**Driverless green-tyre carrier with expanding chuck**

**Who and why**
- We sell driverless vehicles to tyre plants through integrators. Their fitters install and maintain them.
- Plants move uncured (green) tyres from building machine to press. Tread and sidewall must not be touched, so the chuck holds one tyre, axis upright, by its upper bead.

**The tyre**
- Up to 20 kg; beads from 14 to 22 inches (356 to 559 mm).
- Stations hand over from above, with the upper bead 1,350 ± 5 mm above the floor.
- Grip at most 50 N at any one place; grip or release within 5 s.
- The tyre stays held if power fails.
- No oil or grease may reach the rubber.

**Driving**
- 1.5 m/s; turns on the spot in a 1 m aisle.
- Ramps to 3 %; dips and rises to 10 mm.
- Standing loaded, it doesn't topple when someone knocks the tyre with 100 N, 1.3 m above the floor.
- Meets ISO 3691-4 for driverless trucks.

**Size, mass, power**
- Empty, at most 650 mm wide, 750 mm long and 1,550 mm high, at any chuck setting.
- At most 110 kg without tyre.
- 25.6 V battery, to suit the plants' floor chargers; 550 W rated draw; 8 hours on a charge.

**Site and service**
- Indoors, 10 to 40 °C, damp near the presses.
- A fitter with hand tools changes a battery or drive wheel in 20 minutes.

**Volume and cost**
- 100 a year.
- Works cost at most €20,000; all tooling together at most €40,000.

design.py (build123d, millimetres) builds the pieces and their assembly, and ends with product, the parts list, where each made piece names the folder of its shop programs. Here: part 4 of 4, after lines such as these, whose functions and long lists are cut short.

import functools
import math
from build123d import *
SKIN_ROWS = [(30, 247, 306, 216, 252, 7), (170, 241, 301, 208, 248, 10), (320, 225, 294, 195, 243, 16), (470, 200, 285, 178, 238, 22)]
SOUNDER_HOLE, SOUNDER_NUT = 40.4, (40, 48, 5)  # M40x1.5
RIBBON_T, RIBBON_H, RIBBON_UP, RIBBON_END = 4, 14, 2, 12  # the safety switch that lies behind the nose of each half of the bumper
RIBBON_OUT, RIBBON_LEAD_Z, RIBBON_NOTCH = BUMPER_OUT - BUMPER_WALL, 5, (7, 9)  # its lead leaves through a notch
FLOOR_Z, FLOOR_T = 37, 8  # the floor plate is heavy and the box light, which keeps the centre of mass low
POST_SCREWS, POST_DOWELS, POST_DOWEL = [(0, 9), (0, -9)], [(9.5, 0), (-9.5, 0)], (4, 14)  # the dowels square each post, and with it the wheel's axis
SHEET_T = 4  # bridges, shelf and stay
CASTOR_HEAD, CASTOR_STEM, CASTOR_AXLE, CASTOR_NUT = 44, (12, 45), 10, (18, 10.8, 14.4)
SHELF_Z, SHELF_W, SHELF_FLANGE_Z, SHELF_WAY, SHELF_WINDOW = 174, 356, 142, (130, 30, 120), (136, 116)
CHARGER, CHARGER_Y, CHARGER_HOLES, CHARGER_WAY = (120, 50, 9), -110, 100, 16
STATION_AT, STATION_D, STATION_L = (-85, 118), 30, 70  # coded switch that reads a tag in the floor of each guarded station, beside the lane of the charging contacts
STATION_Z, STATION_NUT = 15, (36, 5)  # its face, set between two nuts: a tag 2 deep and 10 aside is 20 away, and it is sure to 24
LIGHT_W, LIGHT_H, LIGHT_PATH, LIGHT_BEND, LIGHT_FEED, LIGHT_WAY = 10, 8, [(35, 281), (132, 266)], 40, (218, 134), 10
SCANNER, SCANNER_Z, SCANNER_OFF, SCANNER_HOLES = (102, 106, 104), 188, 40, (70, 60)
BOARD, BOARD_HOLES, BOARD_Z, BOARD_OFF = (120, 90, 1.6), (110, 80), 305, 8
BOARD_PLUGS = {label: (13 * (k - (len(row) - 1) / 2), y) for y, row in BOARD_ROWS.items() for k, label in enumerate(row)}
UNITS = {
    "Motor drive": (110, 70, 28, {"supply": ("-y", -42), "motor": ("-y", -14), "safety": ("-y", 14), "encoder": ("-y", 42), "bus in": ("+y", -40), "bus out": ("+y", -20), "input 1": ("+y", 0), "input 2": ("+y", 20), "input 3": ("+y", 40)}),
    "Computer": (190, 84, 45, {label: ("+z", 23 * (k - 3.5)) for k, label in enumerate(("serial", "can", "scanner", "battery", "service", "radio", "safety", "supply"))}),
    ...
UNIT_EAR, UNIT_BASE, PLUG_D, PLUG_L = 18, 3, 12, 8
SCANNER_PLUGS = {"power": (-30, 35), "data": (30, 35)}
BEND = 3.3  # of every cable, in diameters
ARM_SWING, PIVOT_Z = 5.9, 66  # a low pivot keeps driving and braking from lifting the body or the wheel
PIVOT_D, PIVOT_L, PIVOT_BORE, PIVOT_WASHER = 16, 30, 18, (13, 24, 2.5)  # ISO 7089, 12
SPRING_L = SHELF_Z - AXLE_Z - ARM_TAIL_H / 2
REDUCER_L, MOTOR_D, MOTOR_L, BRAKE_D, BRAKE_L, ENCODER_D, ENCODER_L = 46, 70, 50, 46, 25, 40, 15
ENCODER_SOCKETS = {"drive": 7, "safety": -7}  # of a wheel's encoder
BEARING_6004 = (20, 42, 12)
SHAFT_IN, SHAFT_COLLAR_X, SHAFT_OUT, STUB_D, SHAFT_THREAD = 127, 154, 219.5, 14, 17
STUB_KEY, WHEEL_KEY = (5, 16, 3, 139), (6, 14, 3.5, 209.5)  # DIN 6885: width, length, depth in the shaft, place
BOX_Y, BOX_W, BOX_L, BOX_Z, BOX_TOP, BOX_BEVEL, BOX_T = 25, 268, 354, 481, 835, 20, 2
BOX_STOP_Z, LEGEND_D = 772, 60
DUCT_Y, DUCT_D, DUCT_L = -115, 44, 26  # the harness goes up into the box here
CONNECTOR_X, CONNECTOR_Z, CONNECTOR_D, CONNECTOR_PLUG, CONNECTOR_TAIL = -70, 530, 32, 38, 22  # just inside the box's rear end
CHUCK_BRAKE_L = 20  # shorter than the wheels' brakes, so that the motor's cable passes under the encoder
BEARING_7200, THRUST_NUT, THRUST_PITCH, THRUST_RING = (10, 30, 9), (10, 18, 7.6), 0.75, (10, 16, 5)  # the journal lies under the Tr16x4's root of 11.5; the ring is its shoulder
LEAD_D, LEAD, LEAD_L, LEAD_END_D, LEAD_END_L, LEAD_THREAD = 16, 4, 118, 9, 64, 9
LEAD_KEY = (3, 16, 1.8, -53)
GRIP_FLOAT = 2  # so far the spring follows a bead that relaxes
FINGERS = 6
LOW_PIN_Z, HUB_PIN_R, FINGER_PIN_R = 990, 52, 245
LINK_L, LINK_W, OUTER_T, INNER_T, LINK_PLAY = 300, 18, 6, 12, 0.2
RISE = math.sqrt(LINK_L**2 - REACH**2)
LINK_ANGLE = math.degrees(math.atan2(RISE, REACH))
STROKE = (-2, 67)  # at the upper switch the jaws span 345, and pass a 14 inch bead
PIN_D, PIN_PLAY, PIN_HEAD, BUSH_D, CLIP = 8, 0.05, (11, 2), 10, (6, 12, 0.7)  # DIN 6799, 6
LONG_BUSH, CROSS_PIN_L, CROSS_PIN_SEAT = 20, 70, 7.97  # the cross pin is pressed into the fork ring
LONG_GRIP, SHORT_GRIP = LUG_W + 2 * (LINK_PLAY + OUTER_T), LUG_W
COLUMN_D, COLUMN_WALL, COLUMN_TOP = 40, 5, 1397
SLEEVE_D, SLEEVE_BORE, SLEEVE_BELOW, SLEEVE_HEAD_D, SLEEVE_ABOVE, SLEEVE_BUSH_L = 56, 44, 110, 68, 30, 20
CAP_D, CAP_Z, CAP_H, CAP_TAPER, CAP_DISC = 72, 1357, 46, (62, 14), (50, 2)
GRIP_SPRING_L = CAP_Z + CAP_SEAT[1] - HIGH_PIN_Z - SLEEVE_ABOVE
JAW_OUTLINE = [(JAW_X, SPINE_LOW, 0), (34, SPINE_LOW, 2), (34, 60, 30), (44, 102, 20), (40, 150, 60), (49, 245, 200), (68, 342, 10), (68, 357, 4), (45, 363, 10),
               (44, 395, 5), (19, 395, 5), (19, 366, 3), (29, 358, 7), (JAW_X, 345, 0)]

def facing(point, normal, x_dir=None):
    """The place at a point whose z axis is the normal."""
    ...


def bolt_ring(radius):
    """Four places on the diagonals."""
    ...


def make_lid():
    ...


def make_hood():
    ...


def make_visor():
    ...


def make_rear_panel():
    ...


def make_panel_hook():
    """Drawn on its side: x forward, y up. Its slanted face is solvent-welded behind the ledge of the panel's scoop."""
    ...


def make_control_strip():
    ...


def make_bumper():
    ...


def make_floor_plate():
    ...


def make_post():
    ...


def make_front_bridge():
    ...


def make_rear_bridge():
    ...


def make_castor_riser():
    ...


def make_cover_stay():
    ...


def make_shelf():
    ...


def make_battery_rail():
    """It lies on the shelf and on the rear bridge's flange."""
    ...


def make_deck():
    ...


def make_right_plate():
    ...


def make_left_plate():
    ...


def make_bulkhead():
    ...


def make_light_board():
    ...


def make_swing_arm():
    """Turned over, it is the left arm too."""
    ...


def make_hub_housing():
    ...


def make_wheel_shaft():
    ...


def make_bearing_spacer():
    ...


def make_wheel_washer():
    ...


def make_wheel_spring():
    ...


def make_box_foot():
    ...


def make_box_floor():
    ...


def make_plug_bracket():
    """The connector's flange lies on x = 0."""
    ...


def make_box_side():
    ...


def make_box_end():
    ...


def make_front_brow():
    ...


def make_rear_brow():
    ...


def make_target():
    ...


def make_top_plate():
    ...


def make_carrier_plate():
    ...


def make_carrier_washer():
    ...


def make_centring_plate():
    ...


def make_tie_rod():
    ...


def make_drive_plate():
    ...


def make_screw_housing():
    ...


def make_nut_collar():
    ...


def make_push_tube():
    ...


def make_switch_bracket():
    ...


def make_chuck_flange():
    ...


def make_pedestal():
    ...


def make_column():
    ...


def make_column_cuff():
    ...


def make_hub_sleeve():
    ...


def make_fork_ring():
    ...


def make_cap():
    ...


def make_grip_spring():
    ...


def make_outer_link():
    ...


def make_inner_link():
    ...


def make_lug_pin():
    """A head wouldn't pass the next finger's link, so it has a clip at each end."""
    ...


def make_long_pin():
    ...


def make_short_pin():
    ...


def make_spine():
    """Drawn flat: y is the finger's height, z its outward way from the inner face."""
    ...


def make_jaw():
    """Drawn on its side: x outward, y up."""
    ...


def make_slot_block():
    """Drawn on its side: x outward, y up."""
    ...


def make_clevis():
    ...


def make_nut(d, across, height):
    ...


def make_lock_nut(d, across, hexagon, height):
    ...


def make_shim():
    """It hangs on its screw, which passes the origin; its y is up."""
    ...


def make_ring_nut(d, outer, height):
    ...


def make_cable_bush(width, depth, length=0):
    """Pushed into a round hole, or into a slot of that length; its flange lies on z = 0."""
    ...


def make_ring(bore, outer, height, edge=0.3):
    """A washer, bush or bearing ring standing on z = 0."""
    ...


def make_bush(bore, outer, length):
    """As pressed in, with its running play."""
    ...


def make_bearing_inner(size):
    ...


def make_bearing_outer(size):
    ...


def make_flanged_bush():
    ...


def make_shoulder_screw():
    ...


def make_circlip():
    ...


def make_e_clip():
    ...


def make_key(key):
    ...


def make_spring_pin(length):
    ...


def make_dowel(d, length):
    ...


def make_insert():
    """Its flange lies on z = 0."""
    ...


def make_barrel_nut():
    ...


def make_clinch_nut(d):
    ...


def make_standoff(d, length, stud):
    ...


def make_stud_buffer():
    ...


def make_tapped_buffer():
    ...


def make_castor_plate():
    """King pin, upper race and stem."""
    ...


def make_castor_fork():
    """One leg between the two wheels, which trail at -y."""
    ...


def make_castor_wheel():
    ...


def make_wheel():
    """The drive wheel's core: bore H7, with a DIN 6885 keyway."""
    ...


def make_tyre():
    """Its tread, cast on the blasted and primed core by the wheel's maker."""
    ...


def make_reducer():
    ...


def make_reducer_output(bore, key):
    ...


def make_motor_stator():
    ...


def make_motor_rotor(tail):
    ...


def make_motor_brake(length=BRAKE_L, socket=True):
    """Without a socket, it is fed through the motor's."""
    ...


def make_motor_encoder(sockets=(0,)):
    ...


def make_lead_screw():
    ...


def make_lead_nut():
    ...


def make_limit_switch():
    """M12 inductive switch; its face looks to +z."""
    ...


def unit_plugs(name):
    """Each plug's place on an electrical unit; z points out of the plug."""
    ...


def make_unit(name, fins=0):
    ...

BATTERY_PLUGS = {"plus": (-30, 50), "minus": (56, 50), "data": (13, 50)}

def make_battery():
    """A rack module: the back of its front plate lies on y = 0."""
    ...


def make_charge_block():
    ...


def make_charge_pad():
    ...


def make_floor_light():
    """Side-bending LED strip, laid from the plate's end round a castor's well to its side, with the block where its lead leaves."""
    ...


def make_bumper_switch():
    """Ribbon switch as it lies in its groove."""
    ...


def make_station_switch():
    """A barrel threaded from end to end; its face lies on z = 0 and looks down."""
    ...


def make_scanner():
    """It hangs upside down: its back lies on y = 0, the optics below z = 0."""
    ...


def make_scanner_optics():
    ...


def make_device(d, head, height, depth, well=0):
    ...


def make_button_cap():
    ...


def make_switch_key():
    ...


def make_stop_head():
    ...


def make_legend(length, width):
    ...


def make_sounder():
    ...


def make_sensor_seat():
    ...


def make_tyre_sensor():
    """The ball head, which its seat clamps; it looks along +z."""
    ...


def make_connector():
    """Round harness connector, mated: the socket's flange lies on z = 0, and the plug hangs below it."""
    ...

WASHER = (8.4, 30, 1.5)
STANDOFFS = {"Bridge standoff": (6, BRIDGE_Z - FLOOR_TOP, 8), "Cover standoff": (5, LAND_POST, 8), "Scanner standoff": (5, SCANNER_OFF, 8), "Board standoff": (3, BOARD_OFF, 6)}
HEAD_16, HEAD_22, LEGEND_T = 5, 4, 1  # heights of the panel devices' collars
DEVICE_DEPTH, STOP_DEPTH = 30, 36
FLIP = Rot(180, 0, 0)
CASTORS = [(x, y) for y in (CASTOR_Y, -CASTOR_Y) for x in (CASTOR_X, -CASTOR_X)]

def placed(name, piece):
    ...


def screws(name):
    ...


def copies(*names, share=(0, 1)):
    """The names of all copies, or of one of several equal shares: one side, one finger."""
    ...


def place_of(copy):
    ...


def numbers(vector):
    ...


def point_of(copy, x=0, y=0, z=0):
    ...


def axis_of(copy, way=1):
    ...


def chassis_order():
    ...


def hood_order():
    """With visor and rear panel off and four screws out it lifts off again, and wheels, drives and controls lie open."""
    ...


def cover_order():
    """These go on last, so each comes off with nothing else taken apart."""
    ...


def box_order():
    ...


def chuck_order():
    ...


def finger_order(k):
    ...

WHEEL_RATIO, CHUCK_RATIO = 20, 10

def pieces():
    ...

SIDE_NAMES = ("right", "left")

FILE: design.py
def bodies():
    found = {"frame": copies("Floor plate")}
    for k, side in enumerate(SIDE_NAMES):
        own = lambda *names: copies(*names, share=(k, 2))
        found[f"{side} arm"] = own("Swing arm", "Pivot bush", "Arm buffer", "Hub housing", "Hub screw", "Circlip", "Wheel bearing outer", "Wheel reducer", "Wheel stator", "Wheel brake", "Wheel encoder")
        found[f"{side} wheel"] = own("Wheel", "Tyre", "Wheel shaft", "Stub key", "Wheel key", "Wheel bearing inner", "Bearing spacer", "Wheel washer", "Wheel screw", "Wheel reducer output")
        found[f"{side} rotor"] = own("Wheel rotor")
    for n in range(1, len(CASTORS) + 1):
        found[f"castor fork {n}"] = [f"Castor fork-{n}"]
        found |= {f"castor wheel {m}": [f"Castor wheel-{m}"] for m in (2 * n - 1, 2 * n)}
    found["lead screw"] = copies("Lead screw", "Lead key", "Thrust ring", "Thrust bearing inner", "Thrust nut", "Chuck reducer output")
    found["chuck rotor"] = copies("Chuck rotor")
    found["pusher"] = copies("Push tube", "Nut collar", "Lead nut", "Lead nut screw")
    found["slider"] = copies("Hub sleeve", "Fork ring", "Sleeve bush", "Cross pin", "Fork pin", "Fork clip")
    for k in range(FINGERS):
        own = lambda *names: copies(*names, share=(k, FINGERS))
        found[f"outer links {k + 1}"] = own("Outer link", "Link pin", "Link clip", "Lug pin", "Lug clip")
        found[f"inner link {k + 1}"] = own("Inner link", "Link bush", "Crossing bush")
        found[f"finger {k + 1}"] = own("Spine", "Jaw", "Slot block", "Clevis", "Barrel nut", "Block screw", "Jaw face screw", "Jaw back screw", "Clevis screw", "Clevis pin", "Clevis clip")
    return found


def joined(name, to, how):
    """Each copy is joined to its share of the other piece's copies."""
    these, those = copies(name), copies(to)
    return [[copy, those[k * len(those) // len(these)], how] for k, copy in enumerate(these)]


def joins():
    pressed = (("Pivot bush", "Swing arm"), ("Wheel bearing inner", "Wheel shaft"), ("End clinch nut", "Box side"), ("Top clinch nut", "Box side"),
               ("Side clinch nut", "Box floor"), ("Box drive nut", "Box floor"), ("Shelf nut", "Shelf"), ("Shelf liner", "Shelf"), ("Light lead bush", "Floor plate"), ("Charge lead bush", "Floor plate"),
               ("Lug bush", "Pedestal"), ("Sleeve bush", "Hub sleeve"), ("Cross pin", "Fork ring"), ("Cap pin", "Cap"),
               ("Link bush", "Inner link"), ("Crossing bush", "Inner link"), ("Post dowel", "Post"), ("Visor insert", "Hood"),
               ("Plug bracket nut", "Box floor"), ("Harness duct", "Box floor"))
    glued = (("Bumper", "Floor plate"), ("Bumper switch", "Bumper"), ("Floor light", "Floor plate"), ("Side target", "Box side"), ("Front target", "Box front"),
             ("Panel hook", "Rear panel"), ("Column cuff", "Column"))
    ways = {"press": pressed, "glue": glued, "snap": [("Circlip", "Hub housing")], "weld": [("Push tube", "Nut collar")]}  # the weld is a TIG fillet, all round
    return [join for how, pairs in ways.items() for pair in pairs for join in joined(*pair, how)]


def hinge(name, on, moves, copy, limits=None, **more):
    """A hinge on the axis of that copy."""
    return {"name": name, "type": "hinge", "on": on, "moves": moves, "at": point_of(copy), "axis": axis_of(copy)} | ({"range": limits} if limits else {}) | more


def joints():
    turn = [math.degrees(math.asin((RISE + lift) / LINK_L)) - LINK_ANGLE for lift in STROKE]  # of every link, at the ends of the stroke
    rising, falling = [round(turn[0] - 0.01, 2), round(turn[1] + 0.01, 2)], [round(-turn[1] - 0.01, 2), round(0.01 - turn[0], 2)]
    found = []
    for n, side in enumerate(SIDE_NAMES, 1):
        found += [hinge(f"{side} suspension", "frame", f"{side} arm", f"Pivot screw-{n}", [-ARM_SWING, ARM_SWING], axis=[1, 0, 0]),
                  hinge(f"{side} wheel", f"{side} arm", f"{side} wheel", f"Wheel-{n}", axis=[-1, 0, 0]),
                  hinge(f"{side} rotor", f"{side} arm", f"{side} rotor", f"Wheel rotor-{n}", axis=[-1, 0, 0])]
    for n in range(1, len(CASTORS) + 1):
        found += [hinge(f"swivel {n}", "frame", f"castor fork {n}", f"Castor fork-{n}"),
                  *[hinge(f"castor {m}", f"castor fork {n}", f"castor wheel {m}", f"Castor wheel-{m}", axis=[-1, 0, 0]) for m in (2 * n - 1, 2 * n)]]
    found += [{"name": "chuck", "type": "slide", "on": "frame", "moves": "pusher", "at": point_of("Nut collar-1"), "axis": [0, 0, 1], "range": list(STROKE), "after": {"grip": 0}},
              {"name": "grip", "type": "slide", "on": "pusher", "moves": "slider", "at": point_of("Hub sleeve-1"), "axis": [0, 0, 1], "range": [0, GRIP_FLOAT], "after": {"chuck": 0}},  # the cross pin's play in the push tube
              hinge("lead screw", "frame", "lead screw", "Lead screw-1"), hinge("chuck rotor", "frame", "chuck rotor", "Chuck rotor-1")]
    for n in range(1, FINGERS + 1):
        found += [hinge(f"outer links {n}", "frame", f"outer links {n}", f"Lug pin-{n}", falling, at=point_of(f"Lug pin-{n}", z=LONG_GRIP / 2)),
                  hinge(f"inner link {n}", "slider", f"inner link {n}", f"Fork pin-{n}", rising, at=point_of(f"Fork pin-{n}", z=SHORT_GRIP / 2)),
                  hinge(f"finger {n}", f"inner link {n}", f"finger {n}", f"Clevis pin-{n}", falling, at=point_of(f"Clevis pin-{n}", z=SHORT_GRIP / 2))]
    return found


def loops():
    found = []
    for k in range(FINGERS):
        crossing, top = copies("Link pin", share=(k, FINGERS))
        found += [{"between": [f"inner link {k + 1}", f"outer links {k + 1}"], "at": point_of(crossing, z=LONG_GRIP / 2), "axis": axis_of(crossing)},
                  {"between": [f"finger {k + 1}", f"outer links {k + 1}"], "type": "slot", "at": point_of(top, z=LONG_GRIP / 2), "axis": axis_of(top), "along": [0, 0, 1]}]
    return found


# ---------------------------------------------------------------- cables


@functools.cache
def plugs():
    """Where each lead ends; z points along the cable, away from its terminal."""
    behind = lambda depth, x=0: Pos(x, 0, -depth) * FLIP
    sideways = lambda d, z: facing((d / 2 + PLUG_L, 0, z), (1, 0, 0))
    ways = list(zip(("power", "bus", "stop", "safety"), bolt_ring(10)))
    own = {name: {label: place * Pos(0, 0, PLUG_L) for label, place in unit_plugs(name).items()} for name in UNITS}
    own["Battery"] = {label: facing((x, -UNIT_BASE - PLUG_L, z), (0, -1, 0)) for label, (x, z) in BATTERY_PLUGS.items()}
    own["Light board"] = {label: Pos(x, y, BOARD[2]) for label, (x, y) in BOARD_PLUGS.items()}
    own["Scanner"] = {label: Pos(x, y, SCANNER[2] + PLUG_L) for label, (x, y) in SCANNER_PLUGS.items()}
    own["Harness connector"] = {f"{label} in": Pos(x, y, -CONNECTOR_PLUG) * FLIP for label, (x, y) in ways} | {f"{label} out": Pos(x, y, CONNECTOR_TAIL) for label, (x, y) in ways}
    own["Stop switch"] = {"in": behind(STOP_DEPTH, -5), "out": behind(STOP_DEPTH, 5)}
    own["Key switch"] = {"in": behind(DEVICE_DEPTH, -3), "out": behind(DEVICE_DEPTH, 3)}
    own["Charge block"] = {"plus": Pos(-3, 0), "minus": Pos(3, 0)}
    own["Wheel encoder"] = {label: Pos(0, y) * sideways(ENCODER_D, -ENCODER_L / 2) for label, y in ENCODER_SOCKETS.items()}
    single = {"Wheel stator": sideways(MOTOR_D, -REDUCER_L - MOTOR_L / 2), "Wheel brake": sideways(BRAKE_D, -BRAKE_L / 2 - 2), "Chuck encoder": sideways(ENCODER_D, -ENCODER_L / 2),
              "Station switch": Pos(0, 0, STATION_L + PLUG_L), "Bumper switch": facing((0, SKIN_ROWS[0][2] + RIBBON_OUT - RIBBON_T, RIBBON_LEAD_Z), (0, -1, 0)),
              "Limit switch": behind(26), "Sensor seat": behind(22), "Sounder": behind(24)}
    single |= {"Chuck stator": single["Wheel stator"]} | {name: behind(DEVICE_DEPTH) for name in ("Service socket", "Push button", "Lamp")}
    found = {f"{copy} {label}": place_of(copy) * place for name in own for copy in copies(name) for label, place in own[name].items()}
    found |= {copy: place_of(copy) * place for name, place in single.items() for copy in copies(name)}
    return found | {copy: Pos(*point_of(copy, *LIGHT_FEED)[:2], FLOOR_Z) for copy in copies("Floor light")}


def cable(d, colour, start, end, way, swings=None):
    """way: the straight runs, each an axis and the coordinate that it runs to, or + and a length out of the first plug. The first run goes with the arm that swings."""
    points = [plugs()[start].position]
    for run in way.split():
        here = dict(zip("xyz", points[-1])) | {run[0]: float(run[1:])}
        points.append((plugs()[start] * Pos(0, 0, here["+"])).position if "+" in here else Vector(*here.values()))
    points.append(plugs()[end].position)
    runs = [(b - a).normalized() for a, b in zip(points, points[1:])]
    through = [(points[0], runs[0])]
    for corner, before, after in zip(points[1:], runs, runs[1:]):
        reach = BEND * d * math.tan(math.radians(before.get_angle(after)) / 2)
        through += [(corner - before * reach, before), (corner + after * reach, after)]
    through.append((points[-1], runs[-1]))
    return {"d": d, "finish": f"{colour} rubber", "through": [[swings if swings and k < 2 else "frame", numbers(point), numbers(run)] for k, (point, run) in enumerate(through)]}


# Rails
#   Battery, 25.6 V, 40 A through the breaker, which isolates it for service. It reports charge and temperature to the computer.
#   Logic rail, 24 V, 4 A from the converter, behind the breaker's tap and the key: with the key off, nothing is live beyond the contactors and the key.
#     It feeds the computer (and through it the radio), the light board and the safety controller (and through it the scanner, both wheel brakes and the drives' logic).
#   Drive rail, 25.6 V, 35 A at most, behind contactor 1, which closes once the resistor has precharged the drives from the logic rail:
#     drive 1 (right wheel) and drive 2 (left wheel), 15 A peak each, and drive 3 (chuck), limited to 4.2 A, which is 1500 N.
#     Each drive feeds its motor and reads its encoder; drive 3 also reads both limit switches and the tyre sensor, and opens the chuck's brake through the motor's cable.
#     To grip, drive 3 pulls the slider down until it stalls at a current set by its position: 40 N on each finger, which takes 540 N of pull in a 14 inch bead. The brake then shuts.
#     Its encoder knows the slider within the 2 of float. A tyre counts as held only if the stall lies at its bead's size and the tyre sensor sees it; stuck fingers stall early, empty ones not at all.
#   Charging, 20 A, from the floor contacts through contactor 2 and the breaker. The contactor closes only at standstill on a station's tag, so the contacts are dead elsewhere.
#   The safety controller reads the scanner, both bumper switches, the three stop buttons in two channels, the station switch, the second output of each wheel encoder,
#     both mirror contacts, button 1 (reset) and button 2 (held, it lifts the brakes for pushing). Each drive's safety lead carries its logic supply and two torque-off channels.
#     It picks the scanner's field by speed. On a trip the drives ramp down at 1 m/s2 under its watch; then it takes off their torque
#     and drops the brakes, 6 N m at each wheel; a stop button opens contactor 1 as well. The drives stay awake, and keep their counts.
#     Where only the bumper guards, it allows 0.12 m/s in reverse and 30 degrees a second on the spot: 2 to close the switch, 50 ms and the ramp take 15 of the bumper's 20 of stroke.
#     From both wheel speeds it limits the side acceleration in curves to 0.7 m/s2: 1.5 m/s from a radius of 3.2 m, 0.8 m/s at 1 m.
#     Drive 3 has torque only at standstill on the tag of a guarded station, and drives 1 and 2 have none while it has.
#   The light board makes its own 5 V, switches four floor lights, two lamps and the sounder, and reads button 3.
#     A lead fits only sockets of its own pin-out: JST VH for the supply, PH for the button, three-pin XH for the bus, two-pin XH for the switched loads.
#   Data: CAN from the computer to the battery and through drives 1, 2 and 3; Ethernet to scanner, radio, safety controller and service socket; RS-485 to the light board.
# Each line is one cable with all its cores. Only the battery's own leads and those of the rear panel cross the way along which the battery comes out; all are plugged. All keep 20 from the treads.
# The cables are bundled and tied to plates and posts every 100 mm and beside each plug, and those to hood and panel have 100 mm of slack; ties and slack aren't drawn
CABLES = [
    (6, "red", "Breaker-1 out", "Contactor-1 in", "z195 y-166"),
    (7, "black", "Distribution block-1 left", "Motor drive-2 supply", "z190 x-75 y-125 z135 y-42 x-131"),
    (7, "black", "Distribution block-1 right", "Motor drive-1 supply", "z192 y-166 x16 y100 x131 y42"),
    (6, "black", "Distribution block-1 box", "Harness connector-1 power in", "z183 y-111 z141 x111 z420 y-153 x-9 y-108 z523"),
    (6, "red", "Battery-1 plus", "Breaker-1 in", "y-208 x-72 z198 x-23"),
    (6, "black", "Battery-1 minus", "Distribution block-1 minus", "y-198 x108 z171 x65"),
    (6, "red", "Contactor-1 out", "Distribution block-1 plus", "z200 y-125 x23 y-198"),
    (5, "red", "Contactor-2 out", "Breaker-1 charge", "z190 y-130 z155 x-37 z190 y-208"),
    (5, "red", "Charge block-1 plus", "Contactor-2 in", "z145 x-40 z185 x23 y-166"),
    (5, "black", "Charge block-1 minus", "Distribution block-1 charge", "z95 y-155 x51 y-120 z185 y-198"),
    (3, "red", "Precharge resistor-1 out", "Distribution block-1 precharge", "z160 y-240 x51 y-218"),
    (3, "black", "Distribution block-1 return", "Converter-1 minus", "z175 y-145 x-170 z350"),
    (3, "red", "Breaker-1 logic", "Key switch-1 in", "z183 y-234 x-74 z337"),
    (4, "yellow", "Safety controller-1 coil 1", "Contactor-1 coil", "y-150 z167 x-75 y-195 x-44 z195 y-166"),
    (4, "yellow", "Safety controller-1 coil 2", "Contactor-2 coil", "y-155 z155 x-80 y-230 x44 z185 y-166"),
    (6, "orange", "Wheel stator-1", "Motor drive-1 motor", "y80 z165 y14 x131", "right arm"),
    (6, "orange", "Wheel stator-2", "Motor drive-2 motor", "y80 z165 y-14 x-131", "left arm"),
    (4, "green", "Wheel encoder-1 drive", "Motor drive-1 encoder", "y80 z165 x131 y-42", "right arm"),
    (4, "green", "Wheel encoder-2 drive", "Motor drive-2 encoder", "y85 z165 x-131 y42", "left arm"),
    (4, "yellow", "Safety controller-1 drive 1", "Motor drive-1 safety", "y-84 z420 x159 z195 y-14 x131"),
    (4, "yellow", "Safety controller-1 drive 2", "Motor drive-2 safety", "y-78 x-195 z270 x-159 z195 y14 x-131"),
    (4, "yellow", "Wheel encoder-2 safety", "Safety controller-1 speed 2", "y80 x-50 y130 z190 y100 x-166 z234", "left arm"),
    (4, "yellow", "Wheel encoder-1 safety", "Safety controller-1 speed 1", "y170 z122 x-194 y130 x-166 z248", "right arm"),
    (4, "grey", "Wheel brake-2", "Safety controller-1 brake 2", "y130 z185 y100 x-184 z234", "left arm"),
    (4, "grey", "Wheel brake-1", "Safety controller-1 brake 1", "y110 z185 y140 x-184 y105 z248", "right arm"),
    (4, "yellow", "Station switch-1", "Safety controller-1 station", "z181 y146 x-166 z262"),
    (4, "yellow", "Bumper switch-1", "Safety controller-1 bumper 1", "y276 z110 y150 x-166 z290"),
    (4, "yellow", "Bumper switch-2", "Safety controller-1 bumper 2", "y-276 z85 y-130 x-100 z190 y-160 x-166 z262"),
    (4, "yellow", "Safety controller-1 drive 3", "Harness connector-1 safety in", "y-78 z414 x-3 y-108 z537"),
    (4, "yellow", "Safety controller-1 box", "Harness connector-1 stop in", "y-90 z420 x5 y-122 z537"),
    (4, "purple", "Motor drive-2 bus out", "Harness connector-1 bus in", "z425 x-95 y-122 x-15 z523"),
    (4, "yellow", "Safety controller-1 stop", "Stop switch-1 in", "y-95 z420 x-95 y-225 x82 z337"),
    (4, "yellow", "Push button-1", "Safety controller-1 reset", "y-220 x-184 y-100 z234"),
    (4, "yellow", "Push button-2", "Safety controller-1 release", "y-213 x-174 y-84 z276 x-213 z248 x-184"),
    (4, "yellow", "Safety controller-1 scanner", "Scanner-1 power", "y145 x-95 z335 y215 x-30"),
    (4, "purple", "Safety controller-1 link", "Computer-1 safety", "y150 x-57.5 y210 z380"),
    (4, "black", "Converter-1 safety", "Safety controller-1 supply", "y78 z322 x-212 z262 x-184"),
    (3, "red", "Key switch-1 out", "Converter-1 plus", "y-235 z415 y-90 x-170 z378"),
    (3, "red", "Converter-1 precharge", "Precharge resistor-1 in", "z415 x-140 y-70 z195 x-103 y-175"),
    (4, "black", "Converter-1 computer", "Computer-1 supply", "y144 z333 x-80.5 y210 z380"),
    (4, "black", "Converter-1 board", "Light board-1 supply", "z420 y32.5 x190 z343"),
    (4, "purple", "Computer-1 can", "Motor drive-1 bus in", "y210 z426 y144 x159 y40 x131"),
    (4, "purple", "Motor drive-1 bus out", "Motor drive-2 bus in", "z420 y-40 x-131"),
    (4, "purple", "Computer-1 serial", "Light board-1 bus", "y210 x160 y19.5 x195 z267"),
    (4, "purple", "Battery-1 data", "Computer-1 battery", "y-160 z212 x58 z184 y148 z334 x11.5 y210 z380"),
    (5, "blue", "Computer-1 scanner", "Scanner-1 data", "y215 x-5 z345 x30"),
    (5, "blue", "Computer-1 radio", "Radio-1 data", "y220 x-78 z236"),
    (5, "blue", "Computer-1 service", "Service socket-1", "y216 z426 y150 x-153 y-141 z372 y-225 z337 x-99"),
    (4, "grey", "Sounder-1", "Light board-1 sounder", "+17 z372 x196 y54 x160 y19.5 x188 z343"),
    (4, "grey", "Push button-3", "Light board-1 button", "y-225 x160 y-90 z267 x190 y-19.5"),
    (4, "grey", "Lamp-1", "Light board-1 lamp 1", "y-230 z420 x165 y-95 z267 x195 y-6.5"),
    (4, "grey", "Lamp-2", "Light board-1 lamp 2", "y-231 z414 x168 y-102 z267 x201 y6.5"),
    (4, "grey", "Floor light-1", "Light board-1 light 1", "z70 x190 z280 y-32.5 z343"),
    (4, "grey", "Floor light-2", "Light board-1 light 2", "z115 y165 x200 y134 z280 y-19.5 z343"),
    (4, "grey", "Floor light-3", "Light board-1 light 3", "z105 x180 z260 y-6.5 x210 z343"),
    (4, "grey", "Floor light-4", "Light board-1 light 4", "z120 x-180 y-175 z165 y-145 x175 z255 y6.5 x205 z343"),
    (6, "black", "Harness connector-1 power out", "Motor drive-3 supply", "x-120 z565 y55 z501 x-42"),
    (6, "orange", "Chuck stator-1", "Motor drive-3 motor", "x65 z501 x-14"),
    (4, "green", "Chuck encoder-1", "Motor drive-3 encoder", "x42 z543 y60 z501"),
    (4, "yellow", "Harness connector-1 safety out", "Motor drive-3 safety", "x-110 y53 x14 z501"),
    (4, "purple", "Harness connector-1 bus out", "Motor drive-3 bus in", "x-125 z570 y180 z501 x-40"),
    (4, "yellow", "Harness connector-1 stop out", "Stop switch-3 in", "x-120 z740 y30 x-85 z772"),
    (4, "yellow", "Stop switch-3 out", "Stop switch-2 in", "x-55 y-30 x55 y20"),
    (4, "grey", "Limit switch-1", "Motor drive-3 input 1", "x125 z501 y185 x0"),
    (4, "grey", "Limit switch-2", "Motor drive-3 input 2", "x125 y180 z530 x20 z501"),
    (4, "grey", "Sensor seat-1", "Motor drive-3 input 3", "+16 z775 y-35 x40 z665 y10 z501 x70 y180 x40"),
]


def cables():
    return [cable(*row) for row in CABLES]


if __name__ == "__main__":
    assembly = Compound(children=[
        *placed("Floor plate", make_floor_plate()),  # Floor plate
        *placed("Post", make_post()),  # Post
        *screws("Post screw"),  # Post screw
        *placed("Post dowel", make_dowel(*POST_DOWEL)),  # Post dowel
        *placed("Station switch", make_station_switch()),  # Station switch
        *placed("Station nut", make_nut(STATION_D, *STATION_NUT)),  # Station nut
        *placed("Charge block", make_charge_block()),  # Charge block
        *placed("Charge pad", make_charge_pad()),  # Charge pad
        *screws("Charger screw"),  # Charger screw
        *placed("Floor light", make_floor_light()),  # Floor light
        *placed("Light lead bush", make_cable_bush(LIGHT_WAY, FLOOR_T - 0.5)),  # Light lead bush
        *placed("Charge lead bush", make_cable_bush(CHARGER_WAY, FLOOR_T - 0.5)),  # Charge lead bush
        *placed("Floor buffer", make_tapped_buffer()),  # Floor buffer
        *screws("Floor buffer screw"),  # Floor buffer screw
        *placed("Arm buffer", make_stud_buffer()),  # Arm buffer
        *placed("Shelf buffer", make_tapped_buffer()),  # Shelf buffer
        *screws("Shelf buffer screw"),  # Shelf buffer screw
        *placed("Wheel spring", make_wheel_spring()),  # Wheel spring
        *placed("Shelf", make_shelf()),  # Shelf
        *placed("Shelf nut", make_clinch_nut(6)),  # Shelf nut
        *placed("Shelf liner", make_cable_bush(SHELF_WAY[1], SHEET_T + 1, SHELF_WAY[2])),  # Shelf liner
        *placed("Battery rail", make_battery_rail()),  # Battery rail
        *screws("Rail screw"),  # Rail screw
        *screws("Battery stop"),  # Battery stop
        *placed("Front bridge", make_front_bridge()),  # Front bridge
        *placed("Rear bridge", make_rear_bridge()),  # Rear bridge
        *placed("Bridge standoff", make_standoff(*STANDOFFS["Bridge standoff"])),  # Bridge standoff
        *screws("Bridge screw"),  # Bridge screw
        *screws("Bridge post screw"),  # Bridge post screw
        *screws("Shelf screw"),  # Shelf screw
        *placed("Shelf shim", make_shim()),  # Shelf shim
        *placed("Castor plate", make_castor_plate()),  # Castor plate
        *placed("Castor fork", make_castor_fork()),  # Castor fork
        *placed("Castor wheel", make_castor_wheel()),  # Castor wheel
        *placed("Castor riser", make_castor_riser()),  # Castor riser
        *placed("Castor nut", make_lock_nut(CASTOR_STEM[0], *CASTOR_NUT)),  # Castor nut
        *placed("Deck", make_deck()),  # Deck
        *screws("Deck screw"),  # Deck screw
        *placed("Cover stay", make_cover_stay()),  # Cover stay
        *screws("Stay screw"),  # Stay screw
        *placed("Right plate", make_right_plate()),  # Right plate
        *placed("Left plate", make_left_plate()),  # Left plate
        *placed("Bulkhead", make_bulkhead()),  # Bulkhead
        *screws("Side plate screw"),  # Side plate screw
        *screws("Bulkhead screw"),  # Bulkhead screw
        *placed("Battery", make_battery()),  # Battery
        *screws("Battery screw"),  # Battery screw
        *placed("Motor drive", make_unit("Motor drive", fins=11)),  # Motor drive
        *placed("Contactor", make_unit("Contactor")),  # Contactor
        *placed("Breaker", make_unit("Breaker")),  # Breaker
        *placed("Distribution block", make_unit("Distribution block")),  # Distribution block
        *placed("Precharge resistor", make_unit("Precharge resistor")),  # Precharge resistor
        *placed("Safety controller", make_unit("Safety controller")),  # Safety controller
        *placed("Converter", make_unit("Converter", fins=11)),  # Converter
        *placed("Computer", make_unit("Computer", fins=18)),  # Computer
        *placed("Radio", make_unit("Radio")),  # Radio
        *screws("Switchgear screw"),  # Switchgear screw
        *screws("Right plate screw"),  # Right plate screw
        *screws("Left plate screw"),  # Left plate screw
        *screws("Computer screw"),  # Computer screw
        *screws("Box drive screw"),  # Box drive screw
        *placed("Box drive nut", make_clinch_nut(4)),  # Box drive nut
        *placed("Light board", make_light_board()),  # Light board
        *placed("Board standoff", make_standoff(*STANDOFFS["Board standoff"])),  # Board standoff
        *screws("Board screw"),  # Board screw
        *placed("Scanner", make_scanner()),  # Scanner
        *placed("Scanner optics", make_scanner_optics()),  # Scanner optics
        *placed("Scanner standoff", make_standoff(*STANDOFFS["Scanner standoff"])),  # Scanner standoff
        *screws("Scanner screw"),  # Scanner screw
        *placed("Swing arm", make_swing_arm()),  # Swing arm
        *placed("Pivot bush", make_flanged_bush()),  # Pivot bush
        *placed("Pivot screw", make_shoulder_screw()),  # Pivot screw
        *placed("Pivot washer", make_ring(*PIVOT_WASHER, 0)),  # Pivot washer
        *placed("Hub housing", make_hub_housing()),  # Hub housing
        *screws("Hub screw"),  # Hub screw
        *placed("Circlip", make_circlip()),  # Circlip
        *placed("Wheel bearing inner", make_bearing_inner(BEARING_6004)),  # Wheel bearing inner
        *placed("Wheel bearing outer", make_bearing_outer(BEARING_6004)),  # Wheel bearing outer
        *placed("Bearing spacer", make_bearing_spacer()),  # Bearing spacer
        *placed("Wheel shaft", make_wheel_shaft()),  # Wheel shaft
        *placed("Stub key", make_key(STUB_KEY)),  # Stub key
        *placed("Wheel key", make_key(WHEEL_KEY)),  # Wheel key
        *placed("Wheel", make_wheel()),  # Wheel
        *placed("Tyre", make_tyre()),  # Tyre
        *placed("Wheel washer", make_wheel_washer()),  # Wheel washer
        *screws("Wheel screw"),  # Wheel screw
        *placed("Wheel reducer", make_reducer()),  # Wheel reducer
        *placed("Wheel reducer output", make_reducer_output(STUB_D, STUB_KEY)),  # Wheel reducer output
        *placed("Wheel stator", make_motor_stator()),  # Wheel stator
        *placed("Wheel rotor", make_motor_rotor(BRAKE_L + ENCODER_L - 5)),  # Wheel rotor
        *placed("Wheel brake", make_motor_brake()),  # Wheel brake
        *placed("Wheel encoder", make_motor_encoder(ENCODER_SOCKETS.values())),  # Wheel encoder
        *placed("Hood", make_hood()),  # Hood
        *placed("Lid", make_lid()),  # Lid
        *placed("Visor", make_visor()),  # Visor
        *screws("Visor screw"),  # Visor screw
        *screws("Visor top screw"),  # Visor top screw
        *placed("Visor insert", make_insert()),  # Visor insert
        *screws("Cover screw"),  # Cover screw
        *placed("Rear panel", make_rear_panel()),  # Rear panel
        *screws("Panel screw"),  # Panel screw
        *placed("Panel hook", make_panel_hook()),  # Panel hook
        *placed("Sounder", make_sounder()),  # Sounder
        *placed("Sounder nut", make_ring_nut(*SOUNDER_NUT)),  # Sounder nut
        *placed("Cover standoff", make_standoff(*STANDOFFS["Cover standoff"])),  # Cover standoff
        *screws("Top cover screw"),  # Top cover screw
        *placed("Bumper", make_bumper()),  # Bumper
        *placed("Bumper switch", make_bumper_switch()),  # Bumper switch
        *placed("Control strip", make_control_strip()),  # Control strip
        *placed("Service socket", make_device(22, 27, HEAD_16, DEVICE_DEPTH, 17)),  # Service socket
        *placed("Key switch", make_device(16, 18, HEAD_16, DEVICE_DEPTH, 13)),  # Key switch
        *placed("Switch key", make_switch_key()),  # Switch key
        *placed("Push button", make_device(16, 18, HEAD_16, DEVICE_DEPTH, 13)),  # Push button
        *placed("Button cap", make_button_cap()),  # Button cap
        *placed("Lamp", make_device(16, 18, HEAD_16, DEVICE_DEPTH, 13)),  # Lamp
        *placed("Lamp lens", make_button_cap()),  # Lamp lens
        *placed("Strip legend", make_legend(56, 36)),  # Strip legend
        *placed("Box legend", make_legend(LEGEND_D, LEGEND_D)),  # Box legend
        *placed("Stop switch", make_device(22, 29, HEAD_22, STOP_DEPTH)),  # Stop switch
        *placed("Stop head", make_stop_head()),  # Stop head
        *placed("Small panel nut", make_nut(16, 19, 2.5)),  # Small panel nut
        *placed("Strip panel nut", make_nut(22, 27, 3)),  # Strip panel nut
        *placed("Box panel nut", make_nut(22, 27, 3)),  # Box panel nut
        *placed("Box foot", make_box_foot()),  # Box foot
        *screws("Foot bolt"),  # Foot bolt
        *placed("Box floor", make_box_floor()),  # Box floor
        *placed("Harness duct", make_cable_bush(DUCT_D, DUCT_L)),  # Harness duct
        *placed("Plug bracket", make_plug_bracket()),  # Plug bracket
        *screws("Plug bracket screw"),  # Plug bracket screw
        *placed("Plug bracket nut", make_clinch_nut(4)),  # Plug bracket nut
        *placed("Harness connector", make_connector()),  # Harness connector
        *placed("Connector nut", make_nut(CONNECTOR_D, 36, 4)),  # Connector nut
        *placed("Box side", make_box_side()),  # Box side
        *screws("Box side screw"),  # Box side screw
        *placed("Side clinch nut", make_clinch_nut(6)),  # Side clinch nut
        *placed("End clinch nut", make_clinch_nut(5)),  # End clinch nut
        *placed("Top clinch nut", make_clinch_nut(6)),  # Top clinch nut
        *placed("Box front", make_box_end()),  # Box front
        *placed("Box rear", make_box_end()),  # Box rear
        *placed("Front brow", make_front_brow()),  # Front brow
        *placed("Rear brow", make_rear_brow()),  # Rear brow
        *screws("Brow screw"),  # Brow screw
        *screws("Box end screw"),  # Box end screw
        *placed("Side target", make_target()),  # Side target
        *placed("Front target", make_target()),  # Front target
        *placed("Sensor seat", make_sensor_seat()),  # Sensor seat
        *placed("Tyre sensor", make_tyre_sensor()),  # Tyre sensor
        *placed("Sensor nut", make_nut(12, 18, 6)),  # Sensor nut
        *placed("Top plate", make_top_plate()),  # Top plate
        *screws("Top plate screw"),  # Top plate screw
        *placed("Carrier plate", make_carrier_plate()),  # Carrier plate
        *placed("Carrier washer", make_carrier_washer()),  # Carrier washer
        *screws("Carrier screw"),  # Carrier screw
        *placed("Centring plate", make_centring_plate()),  # Centring plate
        *placed("Centring washer", make_ring(*WASHER, 0)),  # Centring washer
        *screws("Centring screw"),  # Centring screw
        *placed("Tie rod", make_tie_rod()),  # Tie rod
        *screws("Rod top screw"),  # Rod top screw
        *screws("Rod foot screw"),  # Rod foot screw
        *placed("Drive plate", make_drive_plate()),  # Drive plate
        *placed("Screw housing", make_screw_housing()),  # Screw housing
        *screws("Chuck motor screw"),  # Chuck motor screw
        *placed("Chuck reducer", make_reducer()),  # Chuck reducer
        *placed("Chuck reducer output", make_reducer_output(LEAD_END_D, LEAD_KEY)),  # Chuck reducer output
        *placed("Chuck stator", make_motor_stator()),  # Chuck stator
        *placed("Chuck rotor", make_motor_rotor(CHUCK_BRAKE_L + ENCODER_L - 5)),  # Chuck rotor
        *placed("Chuck brake", make_motor_brake(CHUCK_BRAKE_L, socket=False)),  # Chuck brake
        *placed("Chuck encoder", make_motor_encoder()),  # Chuck encoder
        *placed("Thrust bearing inner", make_bearing_inner(BEARING_7200)),  # Thrust bearing inner
        *placed("Thrust bearing outer", make_bearing_outer(BEARING_7200)),  # Thrust bearing outer
        *placed("Thrust ring", make_ring(*THRUST_RING, 0.2)),  # Thrust ring
        *placed("Thrust nut", make_ring_nut(*THRUST_NUT)),  # Thrust nut
        *placed("Lead screw", make_lead_screw()),  # Lead screw
        *placed("Lead key", make_key(LEAD_KEY)),  # Lead key
        *placed("Lead nut", make_lead_nut()),  # Lead nut
        *screws("Lead nut screw"),  # Lead nut screw
        *placed("Nut collar", make_nut_collar()),  # Nut collar
        *placed("Push tube", make_push_tube()),  # Push tube
        *placed("Switch bracket", make_switch_bracket()),  # Switch bracket
        *screws("Bracket screw"),  # Bracket screw
        *placed("Limit switch", make_limit_switch()),  # Limit switch
        *placed("Switch inner nut", make_nut(12, 18, 6)),  # Switch inner nut
        *placed("Switch outer nut", make_nut(12, 18, 6)),  # Switch outer nut
        *placed("Chuck flange", make_chuck_flange()),  # Chuck flange
        *screws("Flange screw"),  # Flange screw
        *placed("Pedestal", make_pedestal()),  # Pedestal
        *screws("Pedestal screw"),  # Pedestal screw

        *placed("Lug bush", make_bush(PIN_D, BUSH_D, LONG_BUSH)),  # Lug bush
        *placed("Column", make_column()),  # Column
        *placed("Column cuff", make_column_cuff()),  # Column cuff
        *screws("Column set screw"),  # Column set screw
        *placed("Hub sleeve", make_hub_sleeve()),  # Hub sleeve
        *placed("Fork ring", make_fork_ring()),  # Fork ring
        *placed("Sleeve bush", make_bush(COLUMN_D, SLEEVE_BORE, SLEEVE_BUSH_L)),  # Sleeve bush
        *placed("Cross pin", make_dowel(PIN_D, CROSS_PIN_L)),  # Cross pin
        *placed("Grip spring", make_grip_spring()),  # Grip spring
        *placed("Cap", make_cap()),  # Cap
        *placed("Cap pin", make_spring_pin(CROSS_PIN_L)),  # Cap pin
        *placed("Outer link", make_outer_link()),  # Outer link
        *placed("Inner link", make_inner_link()),  # Inner link
        *placed("Link bush", make_bush(PIN_D, BUSH_D, INNER_T)),  # Link bush
        *placed("Crossing bush", make_bush(PIN_D, BUSH_D, LONG_BUSH)),  # Crossing bush
        *placed("Link pin", make_long_pin()),  # Link pin
        *placed("Lug pin", make_lug_pin()),  # Lug pin
        *placed("Fork pin", make_short_pin()),  # Fork pin
        *placed("Clevis pin", make_short_pin()),  # Clevis pin
        *placed("Link clip", make_e_clip()),  # Link clip
        *placed("Lug clip", make_e_clip()),  # Lug clip
        *placed("Fork clip", make_e_clip()),  # Fork clip
        *placed("Clevis clip", make_e_clip()),  # Clevis clip
        *placed("Spine", make_spine()),  # Spine
        *placed("Jaw", make_jaw()),  # Jaw
        *placed("Slot block", make_slot_block()),  # Slot block
        *placed("Clevis", make_clevis()),  # Clevis
        *placed("Barrel nut", make_barrel_nut()),  # Barrel nut
        *screws("Block screw"),  # Block screw
        *screws("Jaw face screw"),  # Jaw face screw
        *screws("Jaw back screw"),  # Jaw back screw
        *screws("Clevis screw"),  # Clevis screw
    ])

    product = {
        "name": "Driverless green-tyre carrier with expanding chuck",
        "yearly": 100,
        "pieces": pieces(),
        "bodies": bodies(),
        "joins": joins(),
        "joints": joints(),
        "loops": loops(),
        "stops": [{"joint": "chuck", "at": STROKE[0], "between": ["Lead nut-1", "Drive plate-1"]}, {"joint": "chuck", "at": STROKE[1], "between": ["Cross pin-1", "Column-1"]},
                  *[{"joint": "grip", "at": at, "between": ["Cross pin-1", "Push tube-1"]} for at in (0, GRIP_FLOAT)],
                  *[{"joint": f"{side} suspension", "at": at, "between": [f"{moving}-{n}", f"{fixed}-{n}"]} for n, side in enumerate(SIDE_NAMES, 1)
                    for at, moving, fixed in ((-ARM_SWING, "Arm buffer", "Shelf buffer"), (ARM_SWING, "Swing arm", "Floor buffer"))]],
        "couples": [*[{"follows": f"{side} rotor", "drive": f"{side} wheel", "ratio": WHEEL_RATIO, "between": [f"Wheel rotor-{n}", f"Wheel reducer output-{n}"], "unit": True} for n, side in enumerate(SIDE_NAMES, 1)],
                    {"follows": "lead screw", "drive": "chuck", "ratio": -360 / LEAD, "between": ["Lead screw-1", "Lead nut-1"], "unit": True},
                    {"follows": "chuck rotor", "drive": "lead screw", "ratio": CHUCK_RATIO, "between": ["Chuck rotor-1", "Chuck reducer output-1"], "unit": True}],
        "springs": [*[{"copy": f"Wheel spring-{n}", "from": [f"{side} arm", point_of(f"Wheel spring-{n}")], "to": ["frame", point_of(f"Wheel spring-{n}", z=SPRING_L)]} for n, side in enumerate(SIDE_NAMES, 1)],
                    {"copy": "Grip spring-1", "from": ["slider", point_of("Grip spring-1")], "to": ["frame", point_of("Grip spring-1", z=GRIP_SPRING_L)]}],
        "rolls": {"along": [0, 1, 0], "wheels": [["right wheel", "Tyre-1"], ["left wheel", "Tyre-2"], *[[f"castor {n}", copy] for n, copy in enumerate(copies("Castor wheel"), 1)]]},
        "drives": [*[{"joint": f"{side} wheel", "by": [f"Wheel stator-{n}", f"Wheel rotor-{n}"], "rated": 11, "peak": 18, "speed": 860, "brake": True} for n, side in enumerate(SIDE_NAMES, 1)],
                   {"joint": "chuck", "by": ["Chuck stator-1", "Chuck rotor-1"], "rated": 1000, "peak": 1500, "speed": 20, "brake": True}],
        "tools": [{"on": "Cap-1", "at": [0, BOX_Y, LOW_PIN_Z + JAW_OUTLINE[7][1]], "payload_kg": 20}],
        "carries": [{"on": copies("Jaw"), "newtons": 200}],
        "cables": cables(),
        "order": chassis_order() + box_order() + chuck_order() + hood_order() + [step for k in range(FINGERS) for step in finger_order(k)] + cover_order(),
        "show": [{"light": True, "seconds": 0.3}, {"move": {"roll": 500}, "seconds": 1.6}, *[{"move": {"chuck": lift, "grip": 0}, "seconds": 1.5} for lift in (STROKE[1] - 1, 0)], {"move": {"roll": 0}, "seconds": 1.6}],
        "spec": {"grams": 90000, "size": [565, 666, CAP_Z + CAP_H], "volts": 25.6, "watts": 550, "run_hours": 8},
    }
